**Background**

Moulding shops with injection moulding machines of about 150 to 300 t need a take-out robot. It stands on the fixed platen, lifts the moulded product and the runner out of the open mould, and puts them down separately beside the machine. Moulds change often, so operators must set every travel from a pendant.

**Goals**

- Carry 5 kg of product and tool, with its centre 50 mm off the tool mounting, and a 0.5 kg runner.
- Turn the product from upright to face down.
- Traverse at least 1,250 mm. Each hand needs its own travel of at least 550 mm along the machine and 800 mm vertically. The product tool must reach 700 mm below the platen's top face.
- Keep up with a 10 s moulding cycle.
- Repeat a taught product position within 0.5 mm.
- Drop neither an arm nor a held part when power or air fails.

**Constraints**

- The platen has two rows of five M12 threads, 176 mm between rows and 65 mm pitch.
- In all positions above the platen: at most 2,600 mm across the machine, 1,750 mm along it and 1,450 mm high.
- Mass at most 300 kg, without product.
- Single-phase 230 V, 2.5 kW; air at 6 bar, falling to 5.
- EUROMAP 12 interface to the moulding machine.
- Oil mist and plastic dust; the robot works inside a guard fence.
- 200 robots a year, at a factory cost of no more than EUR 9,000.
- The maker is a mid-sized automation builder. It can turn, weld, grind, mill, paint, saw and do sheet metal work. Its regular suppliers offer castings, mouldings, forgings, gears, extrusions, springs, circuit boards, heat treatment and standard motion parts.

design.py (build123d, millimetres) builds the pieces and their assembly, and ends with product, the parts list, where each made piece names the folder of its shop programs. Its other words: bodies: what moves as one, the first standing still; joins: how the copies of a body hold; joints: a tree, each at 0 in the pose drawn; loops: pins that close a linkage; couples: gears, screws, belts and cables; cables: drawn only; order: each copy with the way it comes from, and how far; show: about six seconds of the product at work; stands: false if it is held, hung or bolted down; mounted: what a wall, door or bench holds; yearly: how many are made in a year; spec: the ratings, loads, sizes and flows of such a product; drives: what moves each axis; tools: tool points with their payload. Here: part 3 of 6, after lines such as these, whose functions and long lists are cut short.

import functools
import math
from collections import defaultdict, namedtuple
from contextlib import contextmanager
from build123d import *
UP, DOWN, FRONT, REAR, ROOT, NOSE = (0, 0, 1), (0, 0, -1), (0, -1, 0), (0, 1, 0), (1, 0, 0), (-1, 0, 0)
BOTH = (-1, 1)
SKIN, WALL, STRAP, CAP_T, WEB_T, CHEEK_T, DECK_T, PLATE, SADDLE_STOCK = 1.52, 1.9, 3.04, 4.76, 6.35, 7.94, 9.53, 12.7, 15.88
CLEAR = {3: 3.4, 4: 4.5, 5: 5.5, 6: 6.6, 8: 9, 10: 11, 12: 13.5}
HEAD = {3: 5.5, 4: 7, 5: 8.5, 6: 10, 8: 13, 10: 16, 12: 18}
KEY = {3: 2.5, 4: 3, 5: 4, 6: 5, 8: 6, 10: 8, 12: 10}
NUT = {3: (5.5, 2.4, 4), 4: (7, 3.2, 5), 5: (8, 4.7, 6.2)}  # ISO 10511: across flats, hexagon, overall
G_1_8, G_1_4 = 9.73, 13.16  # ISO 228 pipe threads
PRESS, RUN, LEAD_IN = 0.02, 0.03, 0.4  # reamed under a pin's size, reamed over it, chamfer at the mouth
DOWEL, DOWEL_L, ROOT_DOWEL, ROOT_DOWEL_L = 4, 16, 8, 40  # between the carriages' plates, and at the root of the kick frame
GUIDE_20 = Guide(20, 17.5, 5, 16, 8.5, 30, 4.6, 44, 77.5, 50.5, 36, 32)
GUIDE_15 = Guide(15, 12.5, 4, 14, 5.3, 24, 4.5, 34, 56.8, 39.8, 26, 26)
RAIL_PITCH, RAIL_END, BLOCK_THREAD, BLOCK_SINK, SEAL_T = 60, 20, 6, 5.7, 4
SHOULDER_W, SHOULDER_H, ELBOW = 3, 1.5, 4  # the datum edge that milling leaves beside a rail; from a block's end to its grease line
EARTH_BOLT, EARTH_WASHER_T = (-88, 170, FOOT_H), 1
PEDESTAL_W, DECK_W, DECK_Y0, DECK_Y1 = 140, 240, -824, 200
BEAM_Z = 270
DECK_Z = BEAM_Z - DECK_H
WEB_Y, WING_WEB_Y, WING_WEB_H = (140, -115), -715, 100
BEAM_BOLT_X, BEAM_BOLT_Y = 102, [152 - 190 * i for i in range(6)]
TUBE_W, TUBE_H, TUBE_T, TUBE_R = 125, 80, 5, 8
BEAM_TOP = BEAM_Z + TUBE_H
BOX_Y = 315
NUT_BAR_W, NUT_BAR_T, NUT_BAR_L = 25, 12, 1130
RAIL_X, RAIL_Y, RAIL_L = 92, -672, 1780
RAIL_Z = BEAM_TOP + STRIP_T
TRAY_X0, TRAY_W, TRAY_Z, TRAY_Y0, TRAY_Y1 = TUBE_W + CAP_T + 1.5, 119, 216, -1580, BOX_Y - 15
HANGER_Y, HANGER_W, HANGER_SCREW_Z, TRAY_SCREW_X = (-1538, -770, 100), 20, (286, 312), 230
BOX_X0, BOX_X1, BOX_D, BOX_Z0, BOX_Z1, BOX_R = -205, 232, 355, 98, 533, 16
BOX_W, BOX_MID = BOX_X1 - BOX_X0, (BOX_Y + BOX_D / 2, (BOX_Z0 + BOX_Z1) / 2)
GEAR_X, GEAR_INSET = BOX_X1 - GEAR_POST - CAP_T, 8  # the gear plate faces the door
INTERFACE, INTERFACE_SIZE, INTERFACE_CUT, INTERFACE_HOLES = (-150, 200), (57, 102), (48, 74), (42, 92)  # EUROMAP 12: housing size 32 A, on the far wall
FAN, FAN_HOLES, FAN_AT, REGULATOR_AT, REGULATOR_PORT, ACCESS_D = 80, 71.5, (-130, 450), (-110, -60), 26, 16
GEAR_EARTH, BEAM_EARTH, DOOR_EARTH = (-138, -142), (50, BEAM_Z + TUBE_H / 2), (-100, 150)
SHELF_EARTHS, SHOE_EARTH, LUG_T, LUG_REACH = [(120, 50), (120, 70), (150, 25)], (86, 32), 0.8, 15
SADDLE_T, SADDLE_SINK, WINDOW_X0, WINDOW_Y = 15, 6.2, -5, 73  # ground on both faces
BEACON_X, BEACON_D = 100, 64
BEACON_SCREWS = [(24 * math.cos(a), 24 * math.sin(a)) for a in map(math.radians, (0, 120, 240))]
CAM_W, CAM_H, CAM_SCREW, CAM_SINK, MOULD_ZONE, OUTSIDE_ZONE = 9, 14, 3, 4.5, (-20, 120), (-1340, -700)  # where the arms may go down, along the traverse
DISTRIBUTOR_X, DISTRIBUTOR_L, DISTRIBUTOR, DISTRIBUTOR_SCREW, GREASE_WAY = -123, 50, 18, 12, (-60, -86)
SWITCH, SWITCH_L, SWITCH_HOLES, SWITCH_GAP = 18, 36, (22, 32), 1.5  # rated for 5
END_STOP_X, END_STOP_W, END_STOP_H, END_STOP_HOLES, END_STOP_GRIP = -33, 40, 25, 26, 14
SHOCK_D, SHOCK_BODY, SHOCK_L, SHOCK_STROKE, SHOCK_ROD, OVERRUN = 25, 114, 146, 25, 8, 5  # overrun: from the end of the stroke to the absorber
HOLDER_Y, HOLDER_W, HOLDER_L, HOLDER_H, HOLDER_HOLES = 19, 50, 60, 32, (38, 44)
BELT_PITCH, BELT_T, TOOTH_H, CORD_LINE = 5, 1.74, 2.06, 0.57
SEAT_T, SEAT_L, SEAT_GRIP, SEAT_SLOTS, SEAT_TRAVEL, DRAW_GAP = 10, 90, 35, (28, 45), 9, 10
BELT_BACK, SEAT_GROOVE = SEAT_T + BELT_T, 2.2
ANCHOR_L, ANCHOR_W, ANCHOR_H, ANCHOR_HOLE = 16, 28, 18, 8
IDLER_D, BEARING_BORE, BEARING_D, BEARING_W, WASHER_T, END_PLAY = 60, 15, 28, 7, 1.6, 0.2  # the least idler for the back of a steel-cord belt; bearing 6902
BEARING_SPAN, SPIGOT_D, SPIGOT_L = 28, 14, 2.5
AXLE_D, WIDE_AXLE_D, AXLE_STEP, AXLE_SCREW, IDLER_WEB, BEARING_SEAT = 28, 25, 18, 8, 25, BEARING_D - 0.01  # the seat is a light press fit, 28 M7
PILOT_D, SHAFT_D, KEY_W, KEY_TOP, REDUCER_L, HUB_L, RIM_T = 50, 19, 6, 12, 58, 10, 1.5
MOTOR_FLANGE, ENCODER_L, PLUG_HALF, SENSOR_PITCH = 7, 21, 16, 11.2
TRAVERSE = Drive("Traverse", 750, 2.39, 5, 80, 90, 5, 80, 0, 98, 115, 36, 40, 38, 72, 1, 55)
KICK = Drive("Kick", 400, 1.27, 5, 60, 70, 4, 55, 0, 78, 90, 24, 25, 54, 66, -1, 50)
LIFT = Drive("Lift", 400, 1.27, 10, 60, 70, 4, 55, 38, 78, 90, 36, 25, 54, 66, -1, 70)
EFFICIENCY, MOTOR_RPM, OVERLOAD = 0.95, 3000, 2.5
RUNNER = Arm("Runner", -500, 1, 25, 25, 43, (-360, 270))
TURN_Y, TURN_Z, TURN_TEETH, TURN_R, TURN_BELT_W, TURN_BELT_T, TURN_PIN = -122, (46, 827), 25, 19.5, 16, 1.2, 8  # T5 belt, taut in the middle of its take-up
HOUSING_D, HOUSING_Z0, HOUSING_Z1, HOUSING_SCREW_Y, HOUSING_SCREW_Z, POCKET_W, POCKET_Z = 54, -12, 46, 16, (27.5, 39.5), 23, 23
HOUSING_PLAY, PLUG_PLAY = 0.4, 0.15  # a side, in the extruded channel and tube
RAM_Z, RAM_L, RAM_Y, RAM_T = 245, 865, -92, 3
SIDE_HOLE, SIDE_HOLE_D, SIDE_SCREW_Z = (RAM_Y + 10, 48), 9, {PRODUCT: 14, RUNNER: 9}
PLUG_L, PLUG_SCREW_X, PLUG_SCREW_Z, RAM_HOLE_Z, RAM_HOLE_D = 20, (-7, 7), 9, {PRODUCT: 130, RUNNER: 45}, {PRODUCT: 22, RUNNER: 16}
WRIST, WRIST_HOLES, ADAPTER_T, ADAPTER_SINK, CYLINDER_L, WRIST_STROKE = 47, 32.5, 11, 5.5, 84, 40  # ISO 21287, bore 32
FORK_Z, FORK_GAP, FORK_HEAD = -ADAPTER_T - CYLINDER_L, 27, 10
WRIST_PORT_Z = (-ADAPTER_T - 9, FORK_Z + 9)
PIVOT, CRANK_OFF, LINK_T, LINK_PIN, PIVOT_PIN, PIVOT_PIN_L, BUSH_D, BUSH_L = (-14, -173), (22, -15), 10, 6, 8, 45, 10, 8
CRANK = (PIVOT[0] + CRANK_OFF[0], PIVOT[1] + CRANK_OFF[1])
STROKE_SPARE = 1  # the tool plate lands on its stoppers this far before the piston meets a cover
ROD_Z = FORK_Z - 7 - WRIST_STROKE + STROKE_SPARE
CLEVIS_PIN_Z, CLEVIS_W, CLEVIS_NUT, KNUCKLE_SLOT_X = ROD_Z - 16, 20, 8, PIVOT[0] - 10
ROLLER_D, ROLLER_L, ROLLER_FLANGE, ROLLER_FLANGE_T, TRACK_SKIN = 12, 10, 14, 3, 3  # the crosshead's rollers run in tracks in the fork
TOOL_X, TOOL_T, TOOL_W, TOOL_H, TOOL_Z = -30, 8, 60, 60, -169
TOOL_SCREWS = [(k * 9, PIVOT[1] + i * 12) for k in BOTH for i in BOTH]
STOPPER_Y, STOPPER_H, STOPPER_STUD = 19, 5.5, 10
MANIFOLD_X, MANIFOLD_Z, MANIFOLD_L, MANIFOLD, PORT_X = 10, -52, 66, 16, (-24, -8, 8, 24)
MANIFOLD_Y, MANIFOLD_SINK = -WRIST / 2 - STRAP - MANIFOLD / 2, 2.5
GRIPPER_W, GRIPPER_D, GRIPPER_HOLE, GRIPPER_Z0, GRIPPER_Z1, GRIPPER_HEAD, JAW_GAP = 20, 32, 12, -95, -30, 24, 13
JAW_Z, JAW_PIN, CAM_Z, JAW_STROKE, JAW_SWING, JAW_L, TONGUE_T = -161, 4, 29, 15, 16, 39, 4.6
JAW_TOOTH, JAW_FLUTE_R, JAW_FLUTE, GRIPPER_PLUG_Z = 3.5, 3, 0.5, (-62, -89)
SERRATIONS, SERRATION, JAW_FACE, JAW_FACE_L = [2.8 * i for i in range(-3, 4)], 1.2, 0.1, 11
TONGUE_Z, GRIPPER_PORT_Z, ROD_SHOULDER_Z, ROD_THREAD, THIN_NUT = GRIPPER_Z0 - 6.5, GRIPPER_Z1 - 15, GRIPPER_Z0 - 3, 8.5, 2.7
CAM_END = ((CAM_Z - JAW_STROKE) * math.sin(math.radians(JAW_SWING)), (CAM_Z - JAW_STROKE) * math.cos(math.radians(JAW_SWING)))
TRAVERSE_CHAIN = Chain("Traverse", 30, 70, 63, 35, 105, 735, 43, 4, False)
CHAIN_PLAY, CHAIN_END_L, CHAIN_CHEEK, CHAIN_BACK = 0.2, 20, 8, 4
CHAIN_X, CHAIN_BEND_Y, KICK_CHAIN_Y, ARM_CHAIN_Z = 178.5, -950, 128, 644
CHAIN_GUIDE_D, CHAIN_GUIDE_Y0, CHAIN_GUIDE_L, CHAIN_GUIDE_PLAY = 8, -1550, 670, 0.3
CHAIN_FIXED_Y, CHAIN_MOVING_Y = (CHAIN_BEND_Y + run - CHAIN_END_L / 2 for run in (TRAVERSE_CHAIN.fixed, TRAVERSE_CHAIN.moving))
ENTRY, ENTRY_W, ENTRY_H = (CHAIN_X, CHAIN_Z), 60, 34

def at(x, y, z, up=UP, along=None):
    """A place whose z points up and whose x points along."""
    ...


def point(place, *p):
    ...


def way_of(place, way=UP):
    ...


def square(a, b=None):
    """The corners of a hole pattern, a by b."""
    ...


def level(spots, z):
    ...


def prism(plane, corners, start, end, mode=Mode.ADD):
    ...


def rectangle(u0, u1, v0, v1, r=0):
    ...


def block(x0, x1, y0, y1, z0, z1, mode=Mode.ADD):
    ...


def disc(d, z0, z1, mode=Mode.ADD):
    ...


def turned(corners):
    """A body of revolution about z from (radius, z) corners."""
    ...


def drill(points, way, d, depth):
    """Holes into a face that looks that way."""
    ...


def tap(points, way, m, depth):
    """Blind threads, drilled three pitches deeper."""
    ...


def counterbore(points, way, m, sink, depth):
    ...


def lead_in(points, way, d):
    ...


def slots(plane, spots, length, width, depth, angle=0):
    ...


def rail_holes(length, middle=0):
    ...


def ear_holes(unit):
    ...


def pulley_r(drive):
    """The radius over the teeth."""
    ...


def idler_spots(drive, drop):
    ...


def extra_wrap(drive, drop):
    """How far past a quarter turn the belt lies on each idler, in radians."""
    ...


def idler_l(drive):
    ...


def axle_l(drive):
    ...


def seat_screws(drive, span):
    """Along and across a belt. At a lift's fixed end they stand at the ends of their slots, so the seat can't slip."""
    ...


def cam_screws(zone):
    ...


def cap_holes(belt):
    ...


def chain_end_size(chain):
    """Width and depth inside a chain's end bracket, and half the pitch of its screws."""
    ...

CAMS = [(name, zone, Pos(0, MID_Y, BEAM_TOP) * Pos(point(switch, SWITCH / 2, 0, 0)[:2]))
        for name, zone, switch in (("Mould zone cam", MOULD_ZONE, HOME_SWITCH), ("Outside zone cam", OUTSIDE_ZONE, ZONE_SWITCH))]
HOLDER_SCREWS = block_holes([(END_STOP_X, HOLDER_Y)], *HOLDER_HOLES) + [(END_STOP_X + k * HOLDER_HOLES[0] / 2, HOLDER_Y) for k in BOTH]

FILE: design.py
def make_tool_plate():
    with BuildPart() as plate:
        prism(Plane.YZ, rectangle(-TOOL_W / 2, TOOL_W / 2, -TOOL_H / 2, TOOL_H / 2, 2), -TOOL_T, 0)
        counterbore([(-TOOL_T, y, z - TOOL_Z) for y, z in TOOL_SCREWS], NOSE, 4, 4.6, TOOL_T)
        drill([(-TOOL_T, *p) for p in square(44, 24) + [(0, k * 23) for k in BOTH]], NOSE, 6, TOOL_T)  # M6 for the user's suction frame
    return plate.part


def make_wrist_link():
    length = math.dist((0, CLEVIS_PIN_Z), CRANK)
    with BuildPart() as link:
        with BuildSketch():
            SlotCenterPoint((length / 2, 0), (length, 0), 13)
        extrude(amount=LINK_T / 2, both=True)
        drill([(x, 0, LINK_T / 2) for x in (0, length)], UP, LINK_PIN + RUN, LINK_T)
        for k in BOTH:
            lead_in([(x, 0, k * LINK_T / 2) for x in (0, length)], (0, 0, k), LINK_PIN)
    return link.part


def make_rod_clevis():
    pin = CLEVIS_PIN_Z - ROD_Z
    with BuildPart() as clevis:
        prism(Plane.XY, rectangle(-7, 7, -CLEVIS_W / 2, CLEVIS_W / 2, 3), pin - 7, 0)
        block(-7, 7, -LINK_T / 2 - 0.2, LINK_T / 2 + 0.2, pin - 7, -CLEVIS_NUT, Mode.SUBTRACT)
        drill([(0, 0, 0)], UP, 8, CLEVIS_NUT)
        drill([(0, CLEVIS_W / 2, pin)], REAR, LINK_PIN - PRESS, CLEVIS_W)
        lead_in([(0, CLEVIS_W / 2, pin)], REAR, LINK_PIN)
    return clevis.part


def make_crosshead_roller():
    """Takes the link's side thrust off the piston rod. Its flange keeps it between the clevis and the fork's cheek."""
    bore, r, c = (LINK_PIN + RUN) / 2, ROLLER_D / 2, LEAD_IN
    with BuildPart() as roller:
        turned([(bore, 0), (ROLLER_FLANGE / 2, 0), (ROLLER_FLANGE / 2, ROLLER_FLANGE_T), (r, ROLLER_FLANGE_T), (r, ROLLER_L - c), (r - c, ROLLER_L), (bore, ROLLER_L)])
    return roller.part


def make_manifold_hanger():
    with BuildPart() as hanger:
        prism(Plane.XZ, [(-13, 1, 2), (-13, -12, 2), (12, -26, 4), (12, MANIFOLD_Z + 12, 4), (MANIFOLD_X - 7, MANIFOLD_Z + 7, 2), (MANIFOLD_X - 7, MANIFOLD_Z - 7, 2), (34, MANIFOLD_Z - 7, 2), (34, 1, 2)], 0, STRAP)
        drill([(k * 6, 0, -ADAPTER_T / 2) for k in BOTH], REAR, CLEAR[4], STRAP)
        drill([(MANIFOLD_X + x, 0, MANIFOLD_Z) for x in (0, 16)], REAR, 3, STRAP)
    return hanger.part


def make_tool_manifold():
    """Two vacuum and two grip circuits for the user's tool."""
    with BuildPart() as manifold:
        Box(MANIFOLD_L, MANIFOLD, MANIFOLD)
        drill([(x, 0, MANIFOLD / 2) for x in PORT_X], UP, 6, MANIFOLD)
        counterbore([(x, -MANIFOLD / 2, 0) for x in (0, 16)], FRONT, 3, MANIFOLD_SINK, MANIFOLD)
    return manifold.part


def make_gripper_adapter():
    w = RUNNER.tube / 2 - RAM_T - PLUG_PLAY
    with BuildPart() as adapter:
        prism(Plane.XY, rectangle(-15, 15, -19, 19, 3), GRIPPER_Z1, 0)
        prism(Plane.XY, rectangle(-w, w, -7.5, 7.5, 1), 0, PLUG_L)
        counterbore([(0, k * GRIPPER_HOLE, 0) for k in BOTH], UP, 4, 21, -GRIPPER_Z1)
        drill([(w, 0, SIDE_SCREW_Z[RUNNER])], ROOT, 4, 2 * w)
    return adapter.part


def make_gripper_fork():
    w, pin, head = GRIPPER_W / 2, JAW_Z - GRIPPER_Z0, GRIPPER_HEAD + 6
    with BuildPart() as fork:
        prism(Plane.YZ, [(-GRIPPER_D / 2, 0), (-GRIPPER_D / 2, pin - 7, 6), (GRIPPER_D / 2, pin - 7, 6), (GRIPPER_D / 2, 0)], -w, w)
        prism(Plane.XZ, rectangle(-JAW_GAP / 2, JAW_GAP / 2, pin - 20, -GRIPPER_HEAD, 6), -GRIPPER_D / 2, GRIPPER_D / 2, Mode.SUBTRACT)
        drill([(0, 0, 0)], UP, 12.5, head)
        drill([(0, k * GRIPPER_HOLE, 0) for k in BOTH], UP, CLEAR[4], head)
        drill([(0, k * GRIPPER_HOLE, -head) for k in BOTH], DOWN, HEAD[4] + 0.3, 7)
        drill([(w, 0, pin)], ROOT, JAW_PIN - PRESS, GRIPPER_W)
        lead_in([(w, 0, pin)], ROOT, JAW_PIN)
        drill([(w, 0, pin + CAM_Z)], ROOT, CLEAR[5], GRIPPER_W)  # way in and out for the cam pin
    return fork.part


def make_gripper_tongue():
    pin = JAW_Z + CAM_Z - TONGUE_Z
    with BuildPart() as tongue:
        block(-4, 4, -4, 4, -9, 0)
        block(-TONGUE_T / 2, TONGUE_T / 2, -4, 4, pin - 5, -9)
        tap([(0, 0, 0)], UP, 5, 6.3)
        drill([(TONGUE_T / 2, 0, pin)], ROOT, JAW_PIN - PRESS, TONGUE_T)
        lead_in([(TONGUE_T / 2, 0, pin)], ROOT, JAW_PIN)
    return tongue.part


def make_gripper_jaw():
    """One of two like jaws that cross on the pivot pin."""
    face, w = JAW_GAP / 2 - 0.1, GRIPPER_W / 2
    paddle = [(13, -16), (13, -30), (7, -JAW_L), (JAW_FACE, -JAW_L), (JAW_FACE, JAW_FACE_L - JAW_L), (4, -24, 3), (4, -12, 3)]
    tail = [(-6, -4, 3), (-6, CAM_Z + 5.5, 4), (5, CAM_Z + 5.5, 4), (10.5, 11, 5), (7, 2, 5), (7, -8, 5)]
    cam = Vector(CAM_END) - Vector(0, CAM_Z)
    with BuildPart() as jaw:
        prism(Plane.YZ, paddle + tail, -w, w)
        block(face, w, -20, 20, -13, 40, Mode.SUBTRACT)
        block(-w, 0.05, -20, 20, -13, 40, Mode.SUBTRACT)
        block(0, TONGUE_T / 2 + 0.1, -20, 20, 5, 40, Mode.SUBTRACT)
        slots(Plane.YZ, [(CAM_END[0] / 2, (CAM_Z + CAM_END[1]) / 2)], cam.length + JAW_PIN + 1, JAW_PIN + 0.1, w, math.degrees(math.atan2(cam.Y, cam.X)))
        drill([(w, JAW_FACE + JAW_FLUTE - JAW_FLUTE_R, JAW_FACE_L / 2 - JAW_L + JAW_TOOTH * i) for i in (-1, 0, 1)], ROOT, 2 * JAW_FLUTE_R, 2 * w)  # flutes
        for x in SERRATIONS:  # teeth across the sprue
            prism(Plane.XY, [(x, JAW_FACE + SERRATION), (x - 2 * SERRATION, JAW_FACE - SERRATION), (x + 2 * SERRATION, JAW_FACE - SERRATION)], -JAW_L, -24, Mode.SUBTRACT)
        drill([(face, 0, 0)], ROOT, JAW_PIN + 0.1, face)  # room for hardening
        lead_in([(face, 0, 0)], ROOT, JAW_PIN)
    return jaw.part


# ---------------------------------------------------------------- bought pieces, to their catalogue sizes

def hexagon(across, z0, z1, mode=Mode.ADD, sides=6):
    r = across / 2 / math.cos(math.pi / sides)
    prism(Plane.XY, [(r * math.cos(a), r * math.sin(a)) for a in (math.pi * (2 * i + 1) / sides for i in range(sides))], z0, z1, mode)


def shank(m, length):
    tip = min(0.12 * m, 0.6)
    return [(0, -length), (m / 2 - tip, -length), (m / 2, tip - length), (m / 2, 0)]


def make_cap_screw(m, length):
    r = HEAD[m] / 2
    with BuildPart() as screw:
        turned(shank(m, length) + [(r, 0), (r, 0.9 * m), (r - 0.09 * m, m), (0, m)])
        hexagon(KEY[m], 0.45 * m, m, Mode.SUBTRACT)
    return screw.part


def make_button_screw(m, length):
    with BuildPart() as screw:
        turned(shank(m, length) + [(0.95 * m, 0), (0.95 * m, 0.08 * m), (0.86 * m, 0.22 * m), (0.39 * m, 0.55 * m), (0, 0.55 * m)])
        hexagon(m / 2 + 0.5, 0.2 * m, m, Mode.SUBTRACT)
    return screw.part


def make_set_screw(m, length):
    with BuildPart() as screw:
        turned(shank(m, length) + [(0, 0)])
        hexagon(m / 2, -0.42 * length, 0, Mode.SUBTRACT)
    return screw.part


def make_locking_nut(m):
    across, flats, height = NUT[m]
    with BuildPart() as nut:
        hexagon(across, 0, flats)
        turned([(0, flats), (0.47 * across, flats), (0.4 * across, height), (0, height)])
        disc(m, 0, height, Mode.SUBTRACT)
    return nut.part


def make_thin_nut():
    with BuildPart() as nut:
        hexagon(NUT[5][0], 0, THIN_NUT)
        disc(5, 0, THIN_NUT, Mode.SUBTRACT)
    return nut.part


def make_dowel(d, length):
    c = d / 10
    with BuildPart() as dowel:
        turned([(0, 0), (d / 2 - c, 0), (d / 2, c), (d / 2, length - c), (d / 2 - c, length), (0, length)])
    return dowel.part


def make_ring(bore, outside, length):
    with BuildPart() as ring:
        turned(rectangle(bore / 2, outside / 2, 0, length))
    return ring.part


def make_clinch_nut():
    with BuildPart() as nut:
        turned([(2, -0.9), (2.7, -0.9), (2.7, 0), (3.95, 0), (3.95, 2), (2, 2)])
    return nut.part


def make_pillar(m, length, stud):
    with BuildPart() as pillar:
        hexagon(HEAD[m], 0, length)
        disc(m, -stud, 0)
        disc(m, length - 2 * m, length, Mode.SUBTRACT)
    return pillar.part


def make_buffer(size):
    with BuildPart() as buffer:
        turned(shank(size.thread, size.stud) + [(size.d / 2, 0), (size.d / 2, size.length, 2), (0, size.length)])
    return buffer.part


def make_stopper_bolt():
    with BuildPart() as stopper:
        turned(shank(4, STOPPER_STUD) + [(0, 0)])
        hexagon(8, 0, 1.5)
        turned([(0, 1.5), (5, 1.5), (5, STOPPER_H, 1), (0, STOPPER_H)])
    return stopper.part


def make_shock_body():
    with BuildPart() as body:
        disc(SHOCK_D, 0, SHOCK_BODY - 8)
        hexagon(21, SHOCK_BODY - 8, SHOCK_BODY)
        disc(SHOCK_ROD + 0.05, SHOCK_BODY - SHOCK_STROKE - 20, SHOCK_BODY, Mode.SUBTRACT)
    return body.part


def make_shock_plunger():
    with BuildPart() as plunger:
        disc(SHOCK_ROD, SHOCK_BODY - 20, SHOCK_BODY + SHOCK_STROKE)
        turned([(0, SHOCK_BODY + SHOCK_STROKE), (7, SHOCK_BODY + SHOCK_STROKE), (7, SHOCK_L, 1.5), (0, SHOCK_L)])
    return plunger.part


def rail_section(guide, play=0):
    w, waist, h = guide.size / 2 + play, 0.365 * guide.size + play, guide.rail_h
    half = [(w, -play), (w, 0.45 * h), (waist, 0.58 * h), (waist, 0.68 * h), (w, 0.8 * h), (w, h + play)]
    return half + [(-y, z) for y, z in half[::-1]]


def make_rail(guide, length):
    with BuildPart() as rail:
        prism(Plane.YZ, rail_section(guide), -length / 2, length / 2)
        counterbore([(x, 0, guide.rail_h) for x in rail_holes(length)], UP, guide.screw, guide.sink, guide.rail_h)
    return rail.part


def make_guide_block(guide):
    w, ends = guide.width / 2, guide.length / 2 - (SEAL_T if guide is GUIDE_20 else 0)
    with BuildPart() as runner:
        block(-guide.steel / 2, guide.steel / 2, -w, w, guide.gap, guide.height)
        block(-ends, ends, 0.6 - w, w - 0.6, guide.gap, guide.height - 1)
        prism(Plane.YZ, rail_section(guide, 0.05), -ends, ends, Mode.SUBTRACT)
        drill(level(square(guide.along, guide.across), guide.height), UP, guide.screw, BLOCK_THREAD)
    return runner.part


def make_block_seal():
    """The end seals of a block, and the wipers under it."""
    g = GUIDE_20
    end, w = g.length / 2, g.width / 2 - 1
    with BuildPart() as seal:
        block(-end, end, -w, w, g.gap - 1, g.height - 1.5)
        block(SEAL_T - end, end - SEAL_T, -w, w, g.gap, g.height, Mode.SUBTRACT)
        prism(Plane.YZ, rail_section(g, 0.05), -end, end, Mode.SUBTRACT)
        with Locations(at(end, 0, g.height - 6, ROOT)):  # elbow for the grease line
            disc(6.5, 0, 2 * ELBOW)
    return seal.part


def make_open_belt(span, width):
    """The straight length between the clamps, teeth toward the beam."""
    start, end = SEAT_L - SEAT_GRIP, span - SEAT_L + SEAT_GRIP
    tooth = [(1, SEAT_T), (1.6, SEAT_T - TOOTH_H), (3.4, SEAT_T - TOOTH_H), (4, SEAT_T)]
    with BuildPart() as belt:
        prism(Plane.XZ, [(start, BELT_BACK), (start, SEAT_T)] + [(x + u, z) for x in range(start, end, BELT_PITCH) for u, z in tooth] + [(end, SEAT_T), (end, BELT_BACK)], -width / 2, width / 2)
    return belt.part


def make_belt_bight(drive, drop):
    """The part of the same belt that the idlers lift round the pulley."""
    idler, wrap = Vector(idler_spots(drive, drop)[1]), extra_wrap(drive, drop)
    across = Vector(math.cos(wrap), -math.sin(wrap))
    with BuildPart() as bight:
        for inset, floor, mode in ((0, 0.1, Mode.ADD), (BELT_T, 0.7, Mode.SUBTRACT)):
            r, back, y = pulley_r(drive) + BELT_T - inset, IDLER_D / 2 + inset, BELT_BACK + floor - drop
            foot = Vector(idler.X - math.sqrt(back ** 2 - (idler.Y - y) ** 2), y)
            with BuildSketch(Plane.XY.offset(drive.reach)):
                with BuildLine():
                    RadiusArc((0, r), across * r, r)
                    Line(across * r, idler - across * back)
                    RadiusArc(idler - across * back, foot, -back)
                    Line(foot, (0, y))
                    mirror(about=Plane.YZ)
                make_face()
            extrude(amount=drive.belt / 2, both=True, mode=mode)
    return bight.part


def teeth(count, r, depth, z0, z1):
    flank = [(-0.31, r), (-0.2, r - depth), (0.2, r - depth), (0.31, r)]
    prism(Plane.XY, [(q * math.cos(2 * math.pi * (i + f) / count), q * math.sin(2 * math.pi * (i + f) / count)) for i in range(count) for f, q in flank], z0, z1)


def hub_z(drive):
    return drive.reach + drive.hub * (drive.belt / 2 + 1 + RIM_T + HUB_L / 2)


def make_drive_pulley(drive):
    r, face = pulley_r(drive), drive.belt / 2 + 1
    with BuildPart() as pulley:
        teeth(drive.teeth, r, TOOTH_H + 0.1, drive.reach - face, drive.reach + face)
        for k in BOTH:
            disc(2 * r + 5, drive.reach + k * face, drive.reach + k * (face + RIM_T))
        disc(32, hub_z(drive) - HUB_L / 2, hub_z(drive) + HUB_L / 2)
        disc(SHAFT_D + RUN, 0, 100, Mode.SUBTRACT)
        block(-KEY_W / 2 - 0.02, KEY_W / 2 + 0.02, 0, KEY_TOP + 0.3, 0, 100, Mode.SUBTRACT)
        drill([(0, 16, hub_z(drive))], REAR, 4, 5)
    return pulley.part


def make_telescope_belt():
    with BuildPart() as belt:
        with BuildSketch():
            SlotCenterToCenter(TURN_Z[1] - TURN_Z[0], 2 * (TURN_R + TURN_BELT_T))
            SlotCenterToCenter(TURN_Z[1] - TURN_Z[0], 2 * TURN_R, mode=Mode.SUBTRACT)  # at the teeth's roots
        extrude(amount=TURN_BELT_W / 2, both=True)
    return belt.part


def make_telescope_pulley():
    face = TURN_BELT_W / 2 + 1
    with BuildPart() as pulley:
        teeth(TURN_TEETH, TURN_R, 1.3, -face, face)
        for k in BOTH:
            disc(2 * TURN_R + 5, k * face, k * (face + 1))
        disc(22, -20, 20, Mode.SUBTRACT)
    return pulley.part


def make_telescope_bearings():
    """The two 608 bearings and the sleeve that come in the idler pulley."""
    h = POCKET_W / 2 - 0.2
    end = [(TURN_PIN / 2, h), (6, h), (6, 10), (10.95, 10), (10.95, 3), (6, 3)]
    with BuildPart() as bearings:
        turned(end + [(x, -z) for x, z in end[::-1]])
    return bearings.part


def motor_shaft(drive):
    """Diameter, length and pilot of the motor's shaft end."""
    return (19, 32, 70) if drive is TRAVERSE else (14, 28, 50)


def make_reducer_housing(drive):
    f, m = drive.flange / 2, drive.frame / 2
    with BuildPart() as housing:
        prism(Plane.XY, rectangle(-f, f, -f, f, 4), -8, 0)
        disc(drive.frame + 2, -26, -8)
        prism(Plane.XY, rectangle(-m, m, -m, m, m / 4), -REDUCER_L, -26)
        disc(PILOT_D - RUN, 0, PLATE)
        disc(25.05, -16, PLATE, Mode.SUBTRACT)
        disc(46, -REDUCER_L, -8, Mode.SUBTRACT)
        disc(motor_shaft(drive)[2], -REDUCER_L, 3.5 - REDUCER_L, Mode.SUBTRACT)
        drill(level(square(drive.bolts / math.sqrt(2)), 0), UP, CLEAR[5], 8)
        drill(level(square(drive.circle / math.sqrt(2)), -REDUCER_L), DOWN, drive.screw, 12)
        for k in BOTH:  # plugs over the clamp screw
            drill([(0, k * m, -42)], (0, k, 0), 10, 2)
    return housing.part


def make_reducer_output(drive):
    with BuildPart() as carrier:
        turned([(0, -17), (22, -17), (22, -8.1), (12.5, -8.1), (12.5, PLATE + 1), (SHAFT_D / 2, PLATE + 1), (SHAFT_D / 2, drive.shaft - 1), (SHAFT_D / 2 - 1, drive.shaft), (0, drive.shaft)])
        block(-KEY_W / 2, KEY_W / 2, 0, KEY_TOP, 22, drive.shaft - 2)  # key 6 x 6, DIN 6885
    return carrier.part


def make_reducer_input(drive):
    d, length, _ = motor_shaft(drive)
    with BuildPart() as sun:
        turned([(d / 2, 6 - REDUCER_L), (17, 6 - REDUCER_L), (17, -34), (12, -34), (12, -24), (6, -24), (6, -17.2), (0, -17.2), (0, length + 1 - REDUCER_L), (d / 2, length + 1 - REDUCER_L)])
    return sun.part


def motor_l(drive):
    return MOTOR_FLANGE + drive.stator + (drive.brake or 8)


def socket_way(drive):
    """The side of a motor that has its sockets, in the drive's frame."""
    return FRONT if drive is LIFT else REAR


def socket_z(drive):
    return -MOTOR_FLANGE - 14, -motor_l(drive) + 4


def socket(drive, z, length):
    with Locations(at(0, 0, z, socket_way(drive), UP)):
        block(-length / 2, length / 2, -8, 8, drive.frame / 2 - 1, drive.frame / 2 + 8)


def make_servo_stator(drive):
    m, (d, _, pilot), end = drive.frame / 2, motor_shaft(drive), -MOTOR_FLANGE - drive.stator
    with BuildPart() as stator:
        prism(Plane.XY, rectangle(-m, m, -m, m, m / 4), -MOTOR_FLANGE, 0)
        hexagon(drive.frame, end, -MOTOR_FLANGE, sides=8)
        socket(drive, socket_z(drive)[0], 20)
        disc(pilot - RUN, 0, 3)
        disc(d + 0.05, end, 3, Mode.SUBTRACT)
        disc(0.55 * drive.frame, end, -MOTOR_FLANGE, Mode.SUBTRACT)
        drill(level(square(drive.circle / math.sqrt(2)), 0), UP, CLEAR[drive.screw], MOTOR_FLANGE)
    return stator.part

def make_servo_tail(drive):
    """The end shield, with the brake's coil if there is one, and the encoder's cap."""
    start, end = -MOTOR_FLANGE - drive.stator, -motor_l(drive)
    with BuildPart() as tail:
        hexagon(drive.frame, end, start, sides=8)
        turned([(0, end), (0, end - ENCODER_L), (drive.frame / 2 - 1, end - ENCODER_L, 2), (drive.frame / 2 - 1, end)])
        socket(drive, socket_z(drive)[1], 8)
        disc(10.05, end, start, Mode.SUBTRACT)
        disc(drive.frame - 8, end - ENCODER_L + 3, end, Mode.SUBTRACT)
        if drive.brake:
            disc(46, start - 14.2, start - 9.8, Mode.SUBTRACT)
    return tail.part


def make_servo_rotor(drive):
    (d, length, _), start, end = motor_shaft(drive), -MOTOR_FLANGE - drive.stator, -motor_l(drive)
    with BuildPart() as rotor:
        disc(d, -MOTOR_FLANGE - 1, length)
        disc(0.55 * drive.frame - 1, start + 0.1, -MOTOR_FLANGE - 0.1)  # magnets
        disc(10, end - 8, start + 1)
        disc(36, end - 9, end - 8)  # encoder disc
        if drive.brake:
            disc(44, start - 14, start - 10)  # brake disc
    return rotor.part


def chain_path(chain):
    """The pins of a chain: its fixed run, the bend toward +x, and its moving run, which sags from its end."""
    r = chain.radius
    fixed, bend, moving = (max(round(run / chain.pitch), 1) for run in (chain.fixed, math.pi * r + chain.pitch / 2, chain.moving))
    return ([(chain.fixed * (i / fixed - 1), -r) for i in range(fixed)]
            + [(r * math.sin(math.pi * i / bend), -r * math.cos(math.pi * i / bend)) for i in range(bend)]
            + [(-chain.moving * i / moving, r + chain.rise * min(i / (moving - 1), 1) ** 3) for i in range(moving + 1)])


def make_cable_chain(chain):
    pins = [Vector(p) for p in chain_path(chain)]
    h, w, wall = chain.high / 2, chain.wide / 2, chain.high / 9
    links = [(a, b, (b - a).normalized()) for a, b in zip(pins, pins[1:])]

    def spot(p, way, along, across):
        q = p + way * along + Vector(UP).cross(way) * across
        return q.X, q.Y

    def edge(k):
        corners = []
        for (a, b, way), (_, _, after) in zip(links, links[1:] + links[-1:]):
            corners += [spot(a, way, 0.35 * h, k * h), spot(b, way, -0.35 * h, k * h), spot(b, (way + after).normalized(), 0, 0.7 * k * h)]
        return [spot(pins[0], links[0][2], 0, 0.7 * k * h)] + corners

    with BuildPart() as links_part:
        for z in (-w, w - 1.3 * wall):
            prism(Plane.XY, edge(-1) + edge(1)[::-1], z, z + 1.3 * wall)
        with BuildSketch():  # cross bars
            for a, b, way in links:
                with Locations(*[spot((a + b) / 2, way, 0, k * (h - wall / 2 - 0.1)) for k in BOTH]):
                    Rectangle((b - a).length - 0.8 * h, wall, rotation=math.degrees(math.atan2(way.Y, way.X)))
        extrude(amount=w - wall, both=True)
        for k in BOTH:
            drill([(p.X, p.Y, k * w) for p in pins[1:-1]], (0, 0, k), 0.6 * h, 0.4 * wall)
    return links_part.part


def make_chain_end(chain):
    wide, deep, half = chain_end_size(chain)
    with BuildPart() as bracket:
        block(-CHAIN_END_L / 2, CHAIN_END_L / 2, -half - CHAIN_CHEEK / 2, half + CHAIN_CHEEK / 2, 0, deep + CHAIN_BACK)
        block(-CHAIN_END_L, CHAIN_END_L, -wide / 2, wide / 2, 0, deep, Mode.SUBTRACT)
        drill([(0, k * half, 0) for k in BOTH], DOWN, CLEAR[chain.screw], deep + CHAIN_BACK)
    return bracket.part


def terminal_spots(unit):
    columns, rows = max(unit.w // 16, 1), 2 if unit.w > unit.h / 2 else (unit.h - 24) // 14
    return [(14 * i - 7 * (columns - 1), 14 * k - 7 * (rows - 1)) for k in range(rows) for i in range(columns)]


def make_panel_unit(unit):
    """A drive, supply, valve island or the like: a case on two ears, with rows of terminals."""
    w, h = unit.w / 2, unit.h / 2
    with BuildPart() as case:
        block(-w, w, -h, h, 0, 3)
        block(-w, w, 10 - h, h - 10, 3, unit.depth - 8)
        with Locations(*terminal_spots(unit)):
            block(-5, 5, -5, 5, unit.depth - 8, unit.depth)
        drill(level(ear_holes(unit), 3), UP, CLEAR[4], 3)
    return case.part


def make_proximity_switch():
    """It senses through its top, at the nose, and is screwed on either way up."""
    with BuildPart() as switch:
        prism(Plane.XY, rectangle(0, SWITCH_L, -SWITCH / 2, SWITCH / 2, 2), 0, SWITCH)
        drill([(s, 0, SWITCH) for s in SWITCH_HOLES], UP, CLEAR[3], SWITCH)
        drill([(s, 0, SWITCH) for s in SWITCH_HOLES], UP, HEAD[3] + 1, 4)
        drill([(s, 0, 0) for s in SWITCH_HOLES], DOWN, HEAD[3] + 1, 4)
        drill([(SWITCH / 2, 0, SWITCH)], UP, 12, 0.2)  # sensing face
    return switch.part


def make_vacuum_switch():
    with BuildPart() as switch:
        prism(Plane.XY, rectangle(-11.5, 11.5, -15, 15, 2), 0, 26)
        block(-8, 8, -6, 6, 25.4, 26, Mode.SUBTRACT)  # display
        counterbore([(0, k * 11, 26) for k in BOTH], UP, 3, 11, 26)
    return switch.part


def make_beacon_base():
    with BuildPart() as base:
        disc(BEACON_D + 2, 0, 10)
        drill(level(BEACON_SCREWS, 0), DOWN, 4, 9.6)
    return base.part


def make_beacon_lens():
    r = BEACON_D / 2
    with BuildPart() as lens:
        turned([(r - 2, 10), (r, 10), (r, 29, 3), (r - 15, 46, 3), (0, 46), (0, 44), (r - 16, 44), (r - 2, 28)])
    return lens.part


def make_wall_fitting(bore, height):
    """The body of an M25 gland or round socket; its thread points to -z."""
    with BuildPart() as body:
        disc(25, -10, 0)
        hexagon(29, 0, 5)
        turned([(0, 5), (13.5, 5), (13.5, height, 4), (0, height)])
        disc(bore, -10 if height > 20 else 3, height, Mode.SUBTRACT)
    return body.part


def make_lock_nut():
    with BuildPart() as nut:
        hexagon(30, 0, 5)
        disc(25, 0, 5, Mode.SUBTRACT)
    return nut.part


def make_conveyor_socket():
    with BuildPart() as housing:
        prism(Plane.XY, rectangle(-14, 14, -23, 23, 3), 0, 22)
        prism(Plane.XY, rectangle(-9, 9, -12, 12, 2), 14, 22, Mode.SUBTRACT)
        counterbore([(0, k * 18, 22) for k in BOTH], UP, 3, 17, 22)
    return housing.part


def make_interface_socket():
    """Bulkhead housing of size 32 A, with two inserts of 16 contacts and the pegs for its lever."""
    (w, h), (u, v) = ((side / 2 for side in size) for size in (INTERFACE_SIZE, INTERFACE_CUT))
    with BuildPart() as housing:
        prism(Plane.XY, rectangle(-w, w, -h, h, 4), 0, 4)
        prism(Plane.XY, rectangle(-u - 3, u + 3, -v - 3, v + 3, 5), 4, 26)
        prism(Plane.XY, rectangle(-u, u, -v, v, 2), 12, 26, Mode.SUBTRACT)
        for k in BOTH:
            block(k * 3, k * 21, -28, 28, 12, 24)
            with Locations(at(0, k * (v + 3), 18, (0, k, 0))):
                disc(7, 0, 5)
        drill(level(square(*INTERFACE_HOLES), 4), UP, CLEAR[4], 4)
    return housing.part


def make_hole_plug():
    r = ACCESS_D / 2
    with BuildPart() as plug:
        turned([(0, 1.5), (r + 1.5, 1.5, 1), (r + 1.5, 0), (r, 0), (r, -WALL), (r + 0.4, -WALL), (r - 0.4, -WALL - 4), (r - 0.8, -WALL - 4), (r - 0.8, 0), (0, 0)])
        with PolarLocations(r, 6):  # slits between its fingers
            block(-2, 2, -1, 1, -WALL - 4, 0, Mode.SUBTRACT)
    return plug.part


def make_entry_grommet():
    w, h = ENTRY_W / 2, ENTRY_H / 2
    with BuildPart() as grommet:
        for grow, z0, z1 in ((5, 0, 2), (2, -WALL, 0), (5, -WALL - 2, -WALL)):
            prism(Plane.XY, rectangle(-w - grow, w + grow, -h - grow, h + grow, 4 + grow), z0, z1)
        prism(Plane.XY, rectangle(-w, w, -h, h, 4), -10, 10, Mode.SUBTRACT)
    return grommet.part


def make_hose_bush(arm):
    """A nylon snap bush; its flange lies on z = 0."""
    r = RAM_HOLE_D[arm] / 2
    with BuildPart() as bush:
        turned([(r - 1, 1.5, 1), (r + 1.2, 1.5), (r + 1.2, 0), (r, 0), (r, -RAM_T), (r + 0.4, -RAM_T), (r - 0.4, -RAM_T - 2), (r - 1, -RAM_T - 2)])
        with PolarLocations(r, 4):  # slits between its four fingers
            block(-2, 2, -1, 1, -RAM_T - 2, 0, Mode.SUBTRACT)
    return bush.part


def make_earth_lug():
    """Ring terminal 5 - 2.5, DIN 46234."""
    with BuildPart() as lug:
        disc(10, 0, LUG_T)
        block(0, LUG_REACH, -2, 2, 0, LUG_T)
        with Locations(at(LUG_REACH, 0, 2.6, NOSE)):
            disc(5, 0, 7)
        disc(5.3, 0, LUG_T, Mode.SUBTRACT)
    return lug.part


def make_fan():
    with BuildPart() as fan:
        prism(Plane.XY, rectangle(-FAN / 2, FAN / 2, -FAN / 2, FAN / 2, 4), 0, 25)
        disc(FAN - 4, 0, 25, Mode.SUBTRACT)
        disc(32, 2, 23)
        with PolarLocations(26, 7):
            with Locations(Location((0, 0, 12.5), (40, 0, 0))):
                Box(25, 18, 1.2)
        drill(level(square(FAN_HOLES), 25), UP, CLEAR[4], 25)
    return fan.part


def make_regulator():
    with BuildPart() as regulator:
        block(-35, 35, -10, 10, 0, 3)
        block(-20, 20, -20, 20, 3, 48)
        with Locations(at(0, 0, REGULATOR_PORT, REAR)):
            disc(30, 20, 58)  # knob
            disc(36, -95, -20)  # filter bowl
        disc(40, 48, 66)  # gauge
        for k in BOTH:
            drill([(k * 20, 0, REGULATOR_PORT)], (k, 0, 0), G_1_4, 11)
        drill([(k * 28, 0, 3) for k in BOTH], UP, CLEAR[4], 3)
    return regulator.part


def make_push_in_fitting(kind):
    thread, length, tube, top = kind.thread, kind.length, kind.tube, 10 + kind.tube
    with BuildPart() as fitting:
        disc(thread, -length, 0)
        hexagon(tube + 7, 0, top - 5)
        disc(tube + 5, top - 5, top)
        disc(0.625 * tube, -length, top, Mode.SUBTRACT)
        disc(tube + 0.2, 4, top, Mode.SUBTRACT)
    return fitting.part


def make_grease_tee():
    with BuildPart() as tee:
        disc(6, -5, 0)
        block(-6, 6, -5, 5, 0, 12)
        turned([(0, 12), (2.5, 12), (2.5, 15), (3.25, 17), (2, 20), (0, 20)])  # nipple
    return tee.part


def make_grease_distributor():
    w = DISTRIBUTOR / 2
    with BuildPart() as distributor:
        prism(Plane.XY, rectangle(-w, w, -DISTRIBUTOR_L / 2, DISTRIBUTOR_L / 2, 1), 0, DISTRIBUTOR)
        with Locations(at(-w, 0, w + 2, NOSE)):
            disc(6.5, 0, 12)
        drill([(0, k * DISTRIBUTOR_SCREW, DISTRIBUTOR) for k in BOTH], UP, CLEAR[4], DISTRIBUTOR)
    return distributor.part


def make_lead_plug():
    """Plug and socket, mated."""
    with BuildPart() as plug:
        prism(Plane.XY, rectangle(-5.5, 5.5, -5.5, 5.5, 2), -PLUG_HALF, PLUG_HALF)
        prism(Plane.XY, rectangle(-6.5, 6.5, -6.5, 6.5, 2), -6, 4)
        block(-2, 2, 0, 8, -8, 6)  # latch
    return plug.part


def make_lead_splitter():
    """Moulded Y-piece: two sensor leads below, one four-core lead above the first."""
    with BuildPart() as splitter:
        prism(Plane.XZ, [(-4, -9, 1), (SENSOR_PITCH + 4, -9, 1), (SENSOR_PITCH + 4, 3, 2), (4, 9, 1), (-4, 9, 1)], -4, 4)
    return splitter.part


def make_wrist_cylinder():
    w, top = WRIST / 2, -ADAPTER_T
    with BuildPart() as barrel:
        prism(Plane.XY, rectangle(-w, w, -w, w, 4), FORK_Z, top)
        disc(32, FORK_Z + 16, FORK_Z + 28 + WRIST_STROKE, Mode.SUBTRACT)
        disc(12.05, FORK_Z, FORK_Z + 16, Mode.SUBTRACT)
        drill(level(square(WRIST_HOLES), top), UP, CLEAR[5], CYLINDER_L)
        drill([(0, w, z) for z in WRIST_PORT_Z], REAR, G_1_8, 7)
        for k in BOTH:  # grooves for the end switches
            block(w - 4, w, k * 5, k * 9, FORK_Z, top, Mode.SUBTRACT)
    return barrel.part


def make_wrist_piston():
    with BuildPart() as piston:
        disc(31.95, FORK_Z + 16 + STROKE_SPARE, FORK_Z + 28 + STROKE_SPARE)
        disc(12, ROD_Z, FORK_Z + 16 + STROKE_SPARE)
        for k in BOTH:  # spanner flats
            block(k * 5, k * 6, -6, 6, ROD_Z, ROD_Z + 5, Mode.SUBTRACT)
        disc(8, ROD_Z, ROD_Z + 12, Mode.SUBTRACT)
    return piston.part


def make_gripper_cylinder():
    with BuildPart() as barrel:
        prism(Plane.XY, rectangle(-GRIPPER_W / 2, GRIPPER_W / 2, -GRIPPER_D / 2, GRIPPER_D / 2, 2), GRIPPER_Z0, GRIPPER_Z1)
        disc(16, GRIPPER_Z0 + 20, GRIPPER_Z0 + 32 + JAW_STROKE, Mode.SUBTRACT)
        disc(6.05, GRIPPER_Z0, GRIPPER_Z0 + 20, Mode.SUBTRACT)
        for z, way in ((GRIPPER_Z0, DOWN), (GRIPPER_Z1, UP)):
            drill([(0, k * GRIPPER_HOLE, z) for k in BOTH], way, 4, 9)
        for k in BOTH:
            drill([(0, k * GRIPPER_D / 2, GRIPPER_PORT_Z)], (0, k, 0), 5, 6)
        block(-4, 4, -GRIPPER_D / 2 - 4, -GRIPPER_D / 2, GRIPPER_Z0 + 2, GRIPPER_Z0 + 26)  # grip switch
        with Locations(*[at(-GRIPPER_W / 2, 10, z, NOSE) for z in GRIPPER_PLUG_Z]):  # screw plugs in the spare ports
            disc(HEAD[3], 0, 3)
        drill([(-GRIPPER_W / 2 - 3, 10, z) for z in GRIPPER_PLUG_Z], NOSE, KEY[3], 2)
    return barrel.part


def make_gripper_piston():
    z = GRIPPER_Z0 + 20 + JAW_STROKE
    with BuildPart() as piston:
        disc(15.95, z, z + 12)
        disc(6, ROD_SHOULDER_Z, z)
        for k in BOTH:  # spanner flats
            block(k * 2.55, k * 3, -3, 3, ROD_SHOULDER_Z, GRIPPER_Z0, Mode.SUBTRACT)
        disc(5, ROD_SHOULDER_Z - ROD_THREAD, ROD_SHOULDER_Z)
    return piston.part


# ---------------------------------------------------------------- places, in the order of assembly

HERE = Location()
places, bodies = defaultdict(list), defaultdict(list, frame=[])
order, joins, joints, couples, drives, loops = [], [], [], [], [], []
benches = [order]


def copy_of(piece, place, body):
    places[piece].append(place)
    bodies[body].append(f"{piece}-{len(places[piece])}")
    return bodies[body][-1]


def step(copies, way, travel):
    benches[-1].append({"put": copies, "from": list(way), "travel": travel} if way else {"put": copies, "in_place": "threaded"})
    return copies


def put(piece, place, body, way=UP, travel=60):
    """One copy, which comes from that way; belts and chains, with no way, are threaded."""
    return step([copy_of(piece, place, body)], way, travel)[0]


def put_all(piece, place, points, way, body, travel=20):
    """Copies that stand on a face, at points given in the frame of place."""
    return step([copy_of(piece, place * at(*p, way), body) for p in points], way_of(place, way), travel)


def screw(m, length, place, points, way, body, head="Cap", travel=None, dry=False, setting=False):
    """Short screws and those that hold a setting come with a patch of thread lock; those in plastics, locking nuts and earth points stay dry."""
    lock = ", thread lock" if setting or length <= 3 * m and not dry else ""
    return put_all(f"{head} screw M{m}x{length}{lock}", place, points, way, body, travel or length + 1)


def bolt(m, length, place, points, way, grip, body, head="Button"):
    """Screws through thin sheet, with locking nuts."""
    screw(m, length, place, points, way, body, head, dry=True)
    put_all(f"Locking nut M{m}", place, [tuple(Vector(p) - Vector(way) * grip) for p in points], tuple(-Vector(way)), body, 12)


def comes_by(*path):
    """The last step takes several moves, given from its place outward."""
    benches[-1][-1] = {"put": benches[-1][-1]["put"], "path": path}


def join(how, first, *others):
    joins.extend([first, other, how] for other in others)


def joint(name, kind, on, place, way, span=None, **more):
    """A joint, and the body of the same name that it moves."""
    joints.append({"name": name, "type": kind, "on": on, "moves": name, "at": point(place, 0, 0, 0), "axis": way, **({"range": list(span)} if span else {}), **more})
    return name


@contextmanager
def aside(name, way, travel):
    """What is put inside is built on a bench, and comes as one from that way."""
    benches.append([])
    yield
    order.append({"group": name, "steps": benches.pop()})
    step([f"@{name}"], way, travel)


def fit_rail(piece, guide, length, place, body):
    put(piece, place, body, way_of(place), 10)
    screw(guide.screw, guide.screw_l, place, [(x, 0, guide.rail_h - guide.sink) for x in rail_holes(length)], UP, body, travel=130, setting=guide is GUIDE_15)


def fit_dowels(plate, place, points, way, body):
    """Pressed half into a face that looks that way."""
    join("press", plate, *put_all(f"Dowel pin {DOWEL}x{DOWEL_L}", place * Pos(Vector(way) * -DOWEL_L / 2), points, way, body, DOWEL_L))


def fit_switch(place, body, piece="Proximity switch", face_down=False):
    put(piece, place * at(0, 0, SWITCH, DOWN) if face_down else place, body, way_of(place, NOSE), 40)
    screw(3, 20, place, [(s, 0, SWITCH - 4) for s in SWITCH_HOLES], UP, body)


def fit_idlers(axis, drive, drop, frame, body):
    """Two rollers, each on two bearings and a hollow axle. frame: on the plate's face, z toward the belt."""
    out, length, rollers = way_of(frame), axle_l(drive), []
    for n, spot in enumerate(idler_spots(drive, drop), 1):
        place = frame * Pos(*spot)
        middle = place * Pos(0, 0, length - END_PLAY - BEARING_SPAN / 2)
        idler = joint(f"{axis} idler {n}", "hinge", body, middle, out)
        put(f"{drive.name} idler axle", place, body, out, 10)
        with aside(idler, out, idler_l(drive) + 2):
            roller = put("Wide idler roller" if drive is TRAVERSE else "Idler roller", middle, idler)
            for way in (UP, DOWN):
                seat = middle * at(0, 0, 0, way) * Pos(0, 0, BEARING_SPAN / 2 - BEARING_W)
                outer, _ = step([copy_of("Idler bearing outer ring", seat, idler), copy_of("Idler bearing inner ring", seat, body)], way_of(seat), 20)
                join("press", outer, roller)
        put_all("Idler washer", place, [(0, 0, length)], UP, body, 5)
        screw(AXLE_SCREW, drive.axle_screw, place, [(0, 0, length + WASHER_T)], UP, body)
        rollers.append((idler, roller))
    return rollers


def fit_servo(axis, drive, frame, body):
    """Reducer, pulley and motor on their plate."""
    name, out, back = drive.name, way_of(frame), way_of(frame, DOWN)
    motor = frame * Pos(0, 0, -REDUCER_L)
    shaft = joint(f"{axis} pulley", "hinge", body, frame, out)
    spindle = joint(f"{axis} rotor", "hinge", body, motor, out)
    _, carrier, sun = step([copy_of(f"{name} reducer housing", frame, body), copy_of(f"{name} reducer output", frame, shaft), copy_of(f"{name} reducer input", frame, spindle)], back, drive.shaft + 2)
    screw(5, 20, frame, level(square(drive.bolts / math.sqrt(2)), -8), DOWN, body)
    pulley = put(f"{name} pulley", frame, shaft, out, drive.shaft)
    put_all("Set screw", frame, [(0, KEY_TOP + 4, hub_z(drive))], REAR, shaft, 6)
    stator, _, rotor = step([copy_of(f"{name} servo stator", motor, body), copy_of(f"{name} servo {'brake and ' if drive.brake else ''}encoder", motor, body), copy_of(f"{name} servo rotor", motor, spindle)], back, 40)
    screw(drive.screw, 16, motor, level(square(drive.circle / math.sqrt(2)), -MOTOR_FLANGE), DOWN, body)
    join("clamp", sun, rotor)
    couples.append({"follows": spindle, "drive": shaft, "ratio": drive.ratio, "between": [sun, carrier], "unit": True})
    lead = drive.teeth * BELT_PITCH / drive.ratio  # mm a turn of the motor
    thrust = round(drive.torque * 2000 * math.pi / lead * EFFICIENCY)
    drives.append({"joint": axis, "by": [stator, rotor], "rated": thrust, "peak": round(thrust * OVERLOAD), "speed": lead * MOTOR_RPM / 60, "brake": bool(drive.brake)})
    return pulley


def fit_belt(drive, span, place, body):
    """place: the fixed seat, x along the belt."""
    ends = place, place * Pos(span, 0, 0) * Rot(0, 0, 180)
    seats = {TRAVERSE: ("Short wide belt seat", "Wide belt seat"), KICK: ("Short belt seat", "Belt seat"), LIFT: ("Belt seat", "Belt seat")}
    for seat, end in zip(seats[drive], ends):
        put(seat, end, body, way_of(place), 10)
    screw(5, 16, place, level(seat_screws(drive, span), SEAT_T), UP, body)
    belt = put(f"{drive.name} belt", ends[0], body, None)
    for end in ends:
        put("Wide belt cap" if drive is TRAVERSE else "Belt cap", end * Pos(0, 0, BELT_BACK), body, way_of(end), 10)
        screw(4, 16, end, level(cap_holes(drive.belt), BELT_BACK + CAP_T), UP, body, setting=True)
    return belt, ends[1]


def fit_anchor(place, body):
    put("Anchor block", place, body, way_of(place))
    screw(4, 25, place, [(0, k * ANCHOR_HOLE, ANCHOR_H) for k in BOTH], UP, body)


def fit_draw_screw(end, body):
    fit_anchor(end * Pos(-DRAW_GAP - ANCHOR_L / 2, 0, 0), body)
    screw(5, 35, end, [(-DRAW_GAP - ANCHOR_L, 0, SEAT_T / 2)], NOSE, body, setting=True)


def thread_bight(axis, drive, piece, frame, body, belt, pulley, rollers):
    """The idlers roll on the belt's back, and the pulley turns once in as many pitches as it has teeth."""
    bight, shaft, ((first, first_roller), (second, second_roller)) = put(piece, frame, body, None), f"{axis} pulley", rollers
    ways = {each["name"]: Vector(each["axis"]) for each in joints}
    rides = axis == body  # the traverse and kick drives travel along their belts; a lift's stands, and its belt travels
    onward = ways[axis].dot(Vector(way_of(frame, ROOT))) * (1 if rides else -1)
    against, spin = -ways[first].dot(ways[shaft]), math.degrees(2 / IDLER_D)
    couples.append({"follows": first, "drive": axis, "ratio": onward * against * spin, "between": [first_roller, belt], "friction": True, "planet": rides})
    couples.append({"follows": second, "drive": first, "between": [second_roller, first_roller], "belt": bight})
    couples.append({"follows": shaft, "drive": first, "ratio": against * 360 / (drive.teeth * BELT_PITCH) / spin, "between": [pulley, first_roller], "belt": bight, "crossed": True})


def fit_chain_end(chain, place, body, length):
    _, deep, half = chain_end_size(chain)
    put(f"{chain.name} chain end", place, body, way_of(place), 5)
    screw(chain.screw, length, place, [(0, k * half, deep + CHAIN_BACK) for k in BOTH], UP, body)


def lay_chain(chain, axis, on, place, way, span, share):
    bend = joint(f"{axis} chain", "slide", on, place, way, [share * end for end in span])
    couples.append({"follows": bend, "drive": axis, "ratio": share, "cable": True})
    put(f"{chain.name} cable chain", place, bend, None)


def fit_absorbers(body):
    holder = SADDLE * Pos(END_STOP_X, HOLDER_Y, -SADDLE_T)
    with aside("shock absorbers", DOWN, 20):
        put("Absorber holder", holder, body)
        for end, way in (("free", FRONT), ("mould", REAR)):
            place = holder * at(0, 0, -HOLDER_H / 2, way)
            plunger = joint(f"{end} end absorber", "slide", body, place * Pos(0, 0, SHOCK_BODY), way, (-SHOCK_STROKE, 0), holds_by="load")
            step([copy_of("Shock absorber", place, body), copy_of("Shock absorber plunger", place, plunger)], way, HOLDER_L)
    screw(6, 25, SADDLE, level(HOLDER_SCREWS, 0), UP, body, setting=True)


def fit_earth(place, body, sheet=0, length=8):
    """A ring terminal on a serrated washer, with a screw of its own."""
    for n, piece in enumerate(("Serrated lock washer", "Earth lug")):
        put(piece, place * Pos(0, 0, n * LUG_T), body, way_of(place), 5)
    if sheet:
        bolt(5, 12, place, [(0, 0, -sheet)], DOWN, sheet + 2 * LUG_T, body)
    else:
        screw(5, length, place, [(0, 0, 2 * LUG_T)], UP, body, "Button", dry=True)


def clinch(tray, place, chain, body):
    join("press", tray, *put_all("Clinch nut", place, [(0, k * chain_end_size(chain)[2], -SKIN) for k in BOTH], DOWN, body))


def build_base():
    foot = put("Foot", HERE, "frame")
    rear = put("Pedestal cheek", Pos((PEDESTAL_W - CHEEK_T) / 2, 0, 0), "frame")
    webs = [put("Pedestal web", Pos(0, y, DECK_Z), "frame") for y in WEB_Y] + [put("Wing web", Pos(0, WING_WEB_Y, DECK_Z), "frame")]
    front = put("Pedestal cheek", Pos((CHEEK_T - PEDESTAL_W) / 2, 0, 0), "frame", NOSE)
    deck = put("Pedestal deck", Pos(0, 0, DECK_Z), "frame")
    for cheek in (rear, front):  # MAG fillet welds
        join("weld", cheek, foot, deck, *webs)
    with aside("traverse beam", UP, 60):
        tubes = [put(name, Pos(0, 0, BEAM_Z), "frame") for name in ("Front beam tube", "Rear beam tube")]
        join("weld", *tubes)
        for k, tube in zip(BOTH, tubes):  # the strip is stitch welded; the nut bar, tapped beforehand, is drawn to the floor by screws and plug welded
            strip = put("Rail strip", Pos(k * RAIL_X, RAIL_Y, BEAM_TOP), "frame")
            join("weld", tube, strip, put("Nut bar", Pos(k * BEAM_BOLT_X, 0, BEAM_Z + TUBE_T), "frame", REAR, NUT_BAR_L + 5))
        join("weld", put("Beam end plate", Pos(0, BOX_Y, BEAM_Z), "frame", REAR), *tubes)
    screw(10, 25, HERE, [(k * BEAM_BOLT_X, y, DECK_Z) for k in BOTH for y in BEAM_BOLT_Y], DOWN, "frame")
    put_all("Serrated lock washer M12", HERE, [EARTH_BOLT], UP, "frame")  # takes the moulding machine's bonding strap
    screw(12, 12, Pos(0, 0, EARTH_WASHER_T), [EARTH_BOLT], UP, "frame", dry=True)
    for k in BOTH:
        fit_rail("Traverse rail", GUIDE_20, RAIL_L, at(k * RAIL_X, RAIL_Y, RAIL_Z, UP, REAR), "frame")
    for name, zone, cam in CAMS:
        put(name, cam, "frame")
        screw(CAM_SCREW, 16, cam, [(0, y, CAM_H - CAM_SINK) for y in cam_screws(zone)], UP, "frame")
    for y in HANGER_Y:
        put("Tray hanger", Pos(TUBE_W, y, TRAY_Z), "frame", ROOT)
    screw(5, 10, HERE, [(TUBE_W + CAP_T, y, z) for y in HANGER_Y for z in HANGER_SCREW_Z], ROOT, "frame", "Button")
    anchor = at(CHAIN_X, CHAIN_FIXED_Y, TRAY_Z + SKIN, UP, FRONT)
    with aside("chain tray", ROOT, 20):
        tray, apart = put("Chain tray", Pos(TRAY_X0, 0, TRAY_Z), "frame"), (TRAVERSE_CHAIN.wide + CHAIN_GUIDE_D) / 2 + CHAIN_GUIDE_PLAY
        rods = [put("Chain guide", at(CHAIN_X + k * apart, CHAIN_GUIDE_Y0, TRAY_Z + SKIN + CHAIN_GUIDE_D / 2, REAR), "frame") for k in BOTH]
        join("weld", tray, *rods)  # stitch welds on the outer side
        clinch(tray, anchor, TRAVERSE_CHAIN, "frame")
    screw(4, 8, HERE, [(TRAY_SCREW_X, y, TRAY_Z + SKIN) for y in HANGER_Y], UP, "frame", "Button")
    fit_chain_end(TRAVERSE_CHAIN, anchor, "frame", 40)


GEAR = at(GEAR_X, *BOX_MID, NOSE, FRONT)
GEAR_LUG, BEAM_LUG = GEAR * at(*GEAR_EARTH, 0, UP, REAR), at(BEAM_EARTH[0], BOX_Y + WALL, BEAM_EARTH[1], REAR, DOWN)
DOOR_LUG = Pos(BOX_X0 - WALL, *BOX_MID) * at(0, *DOOR_EARTH, ROOT, DOWN)
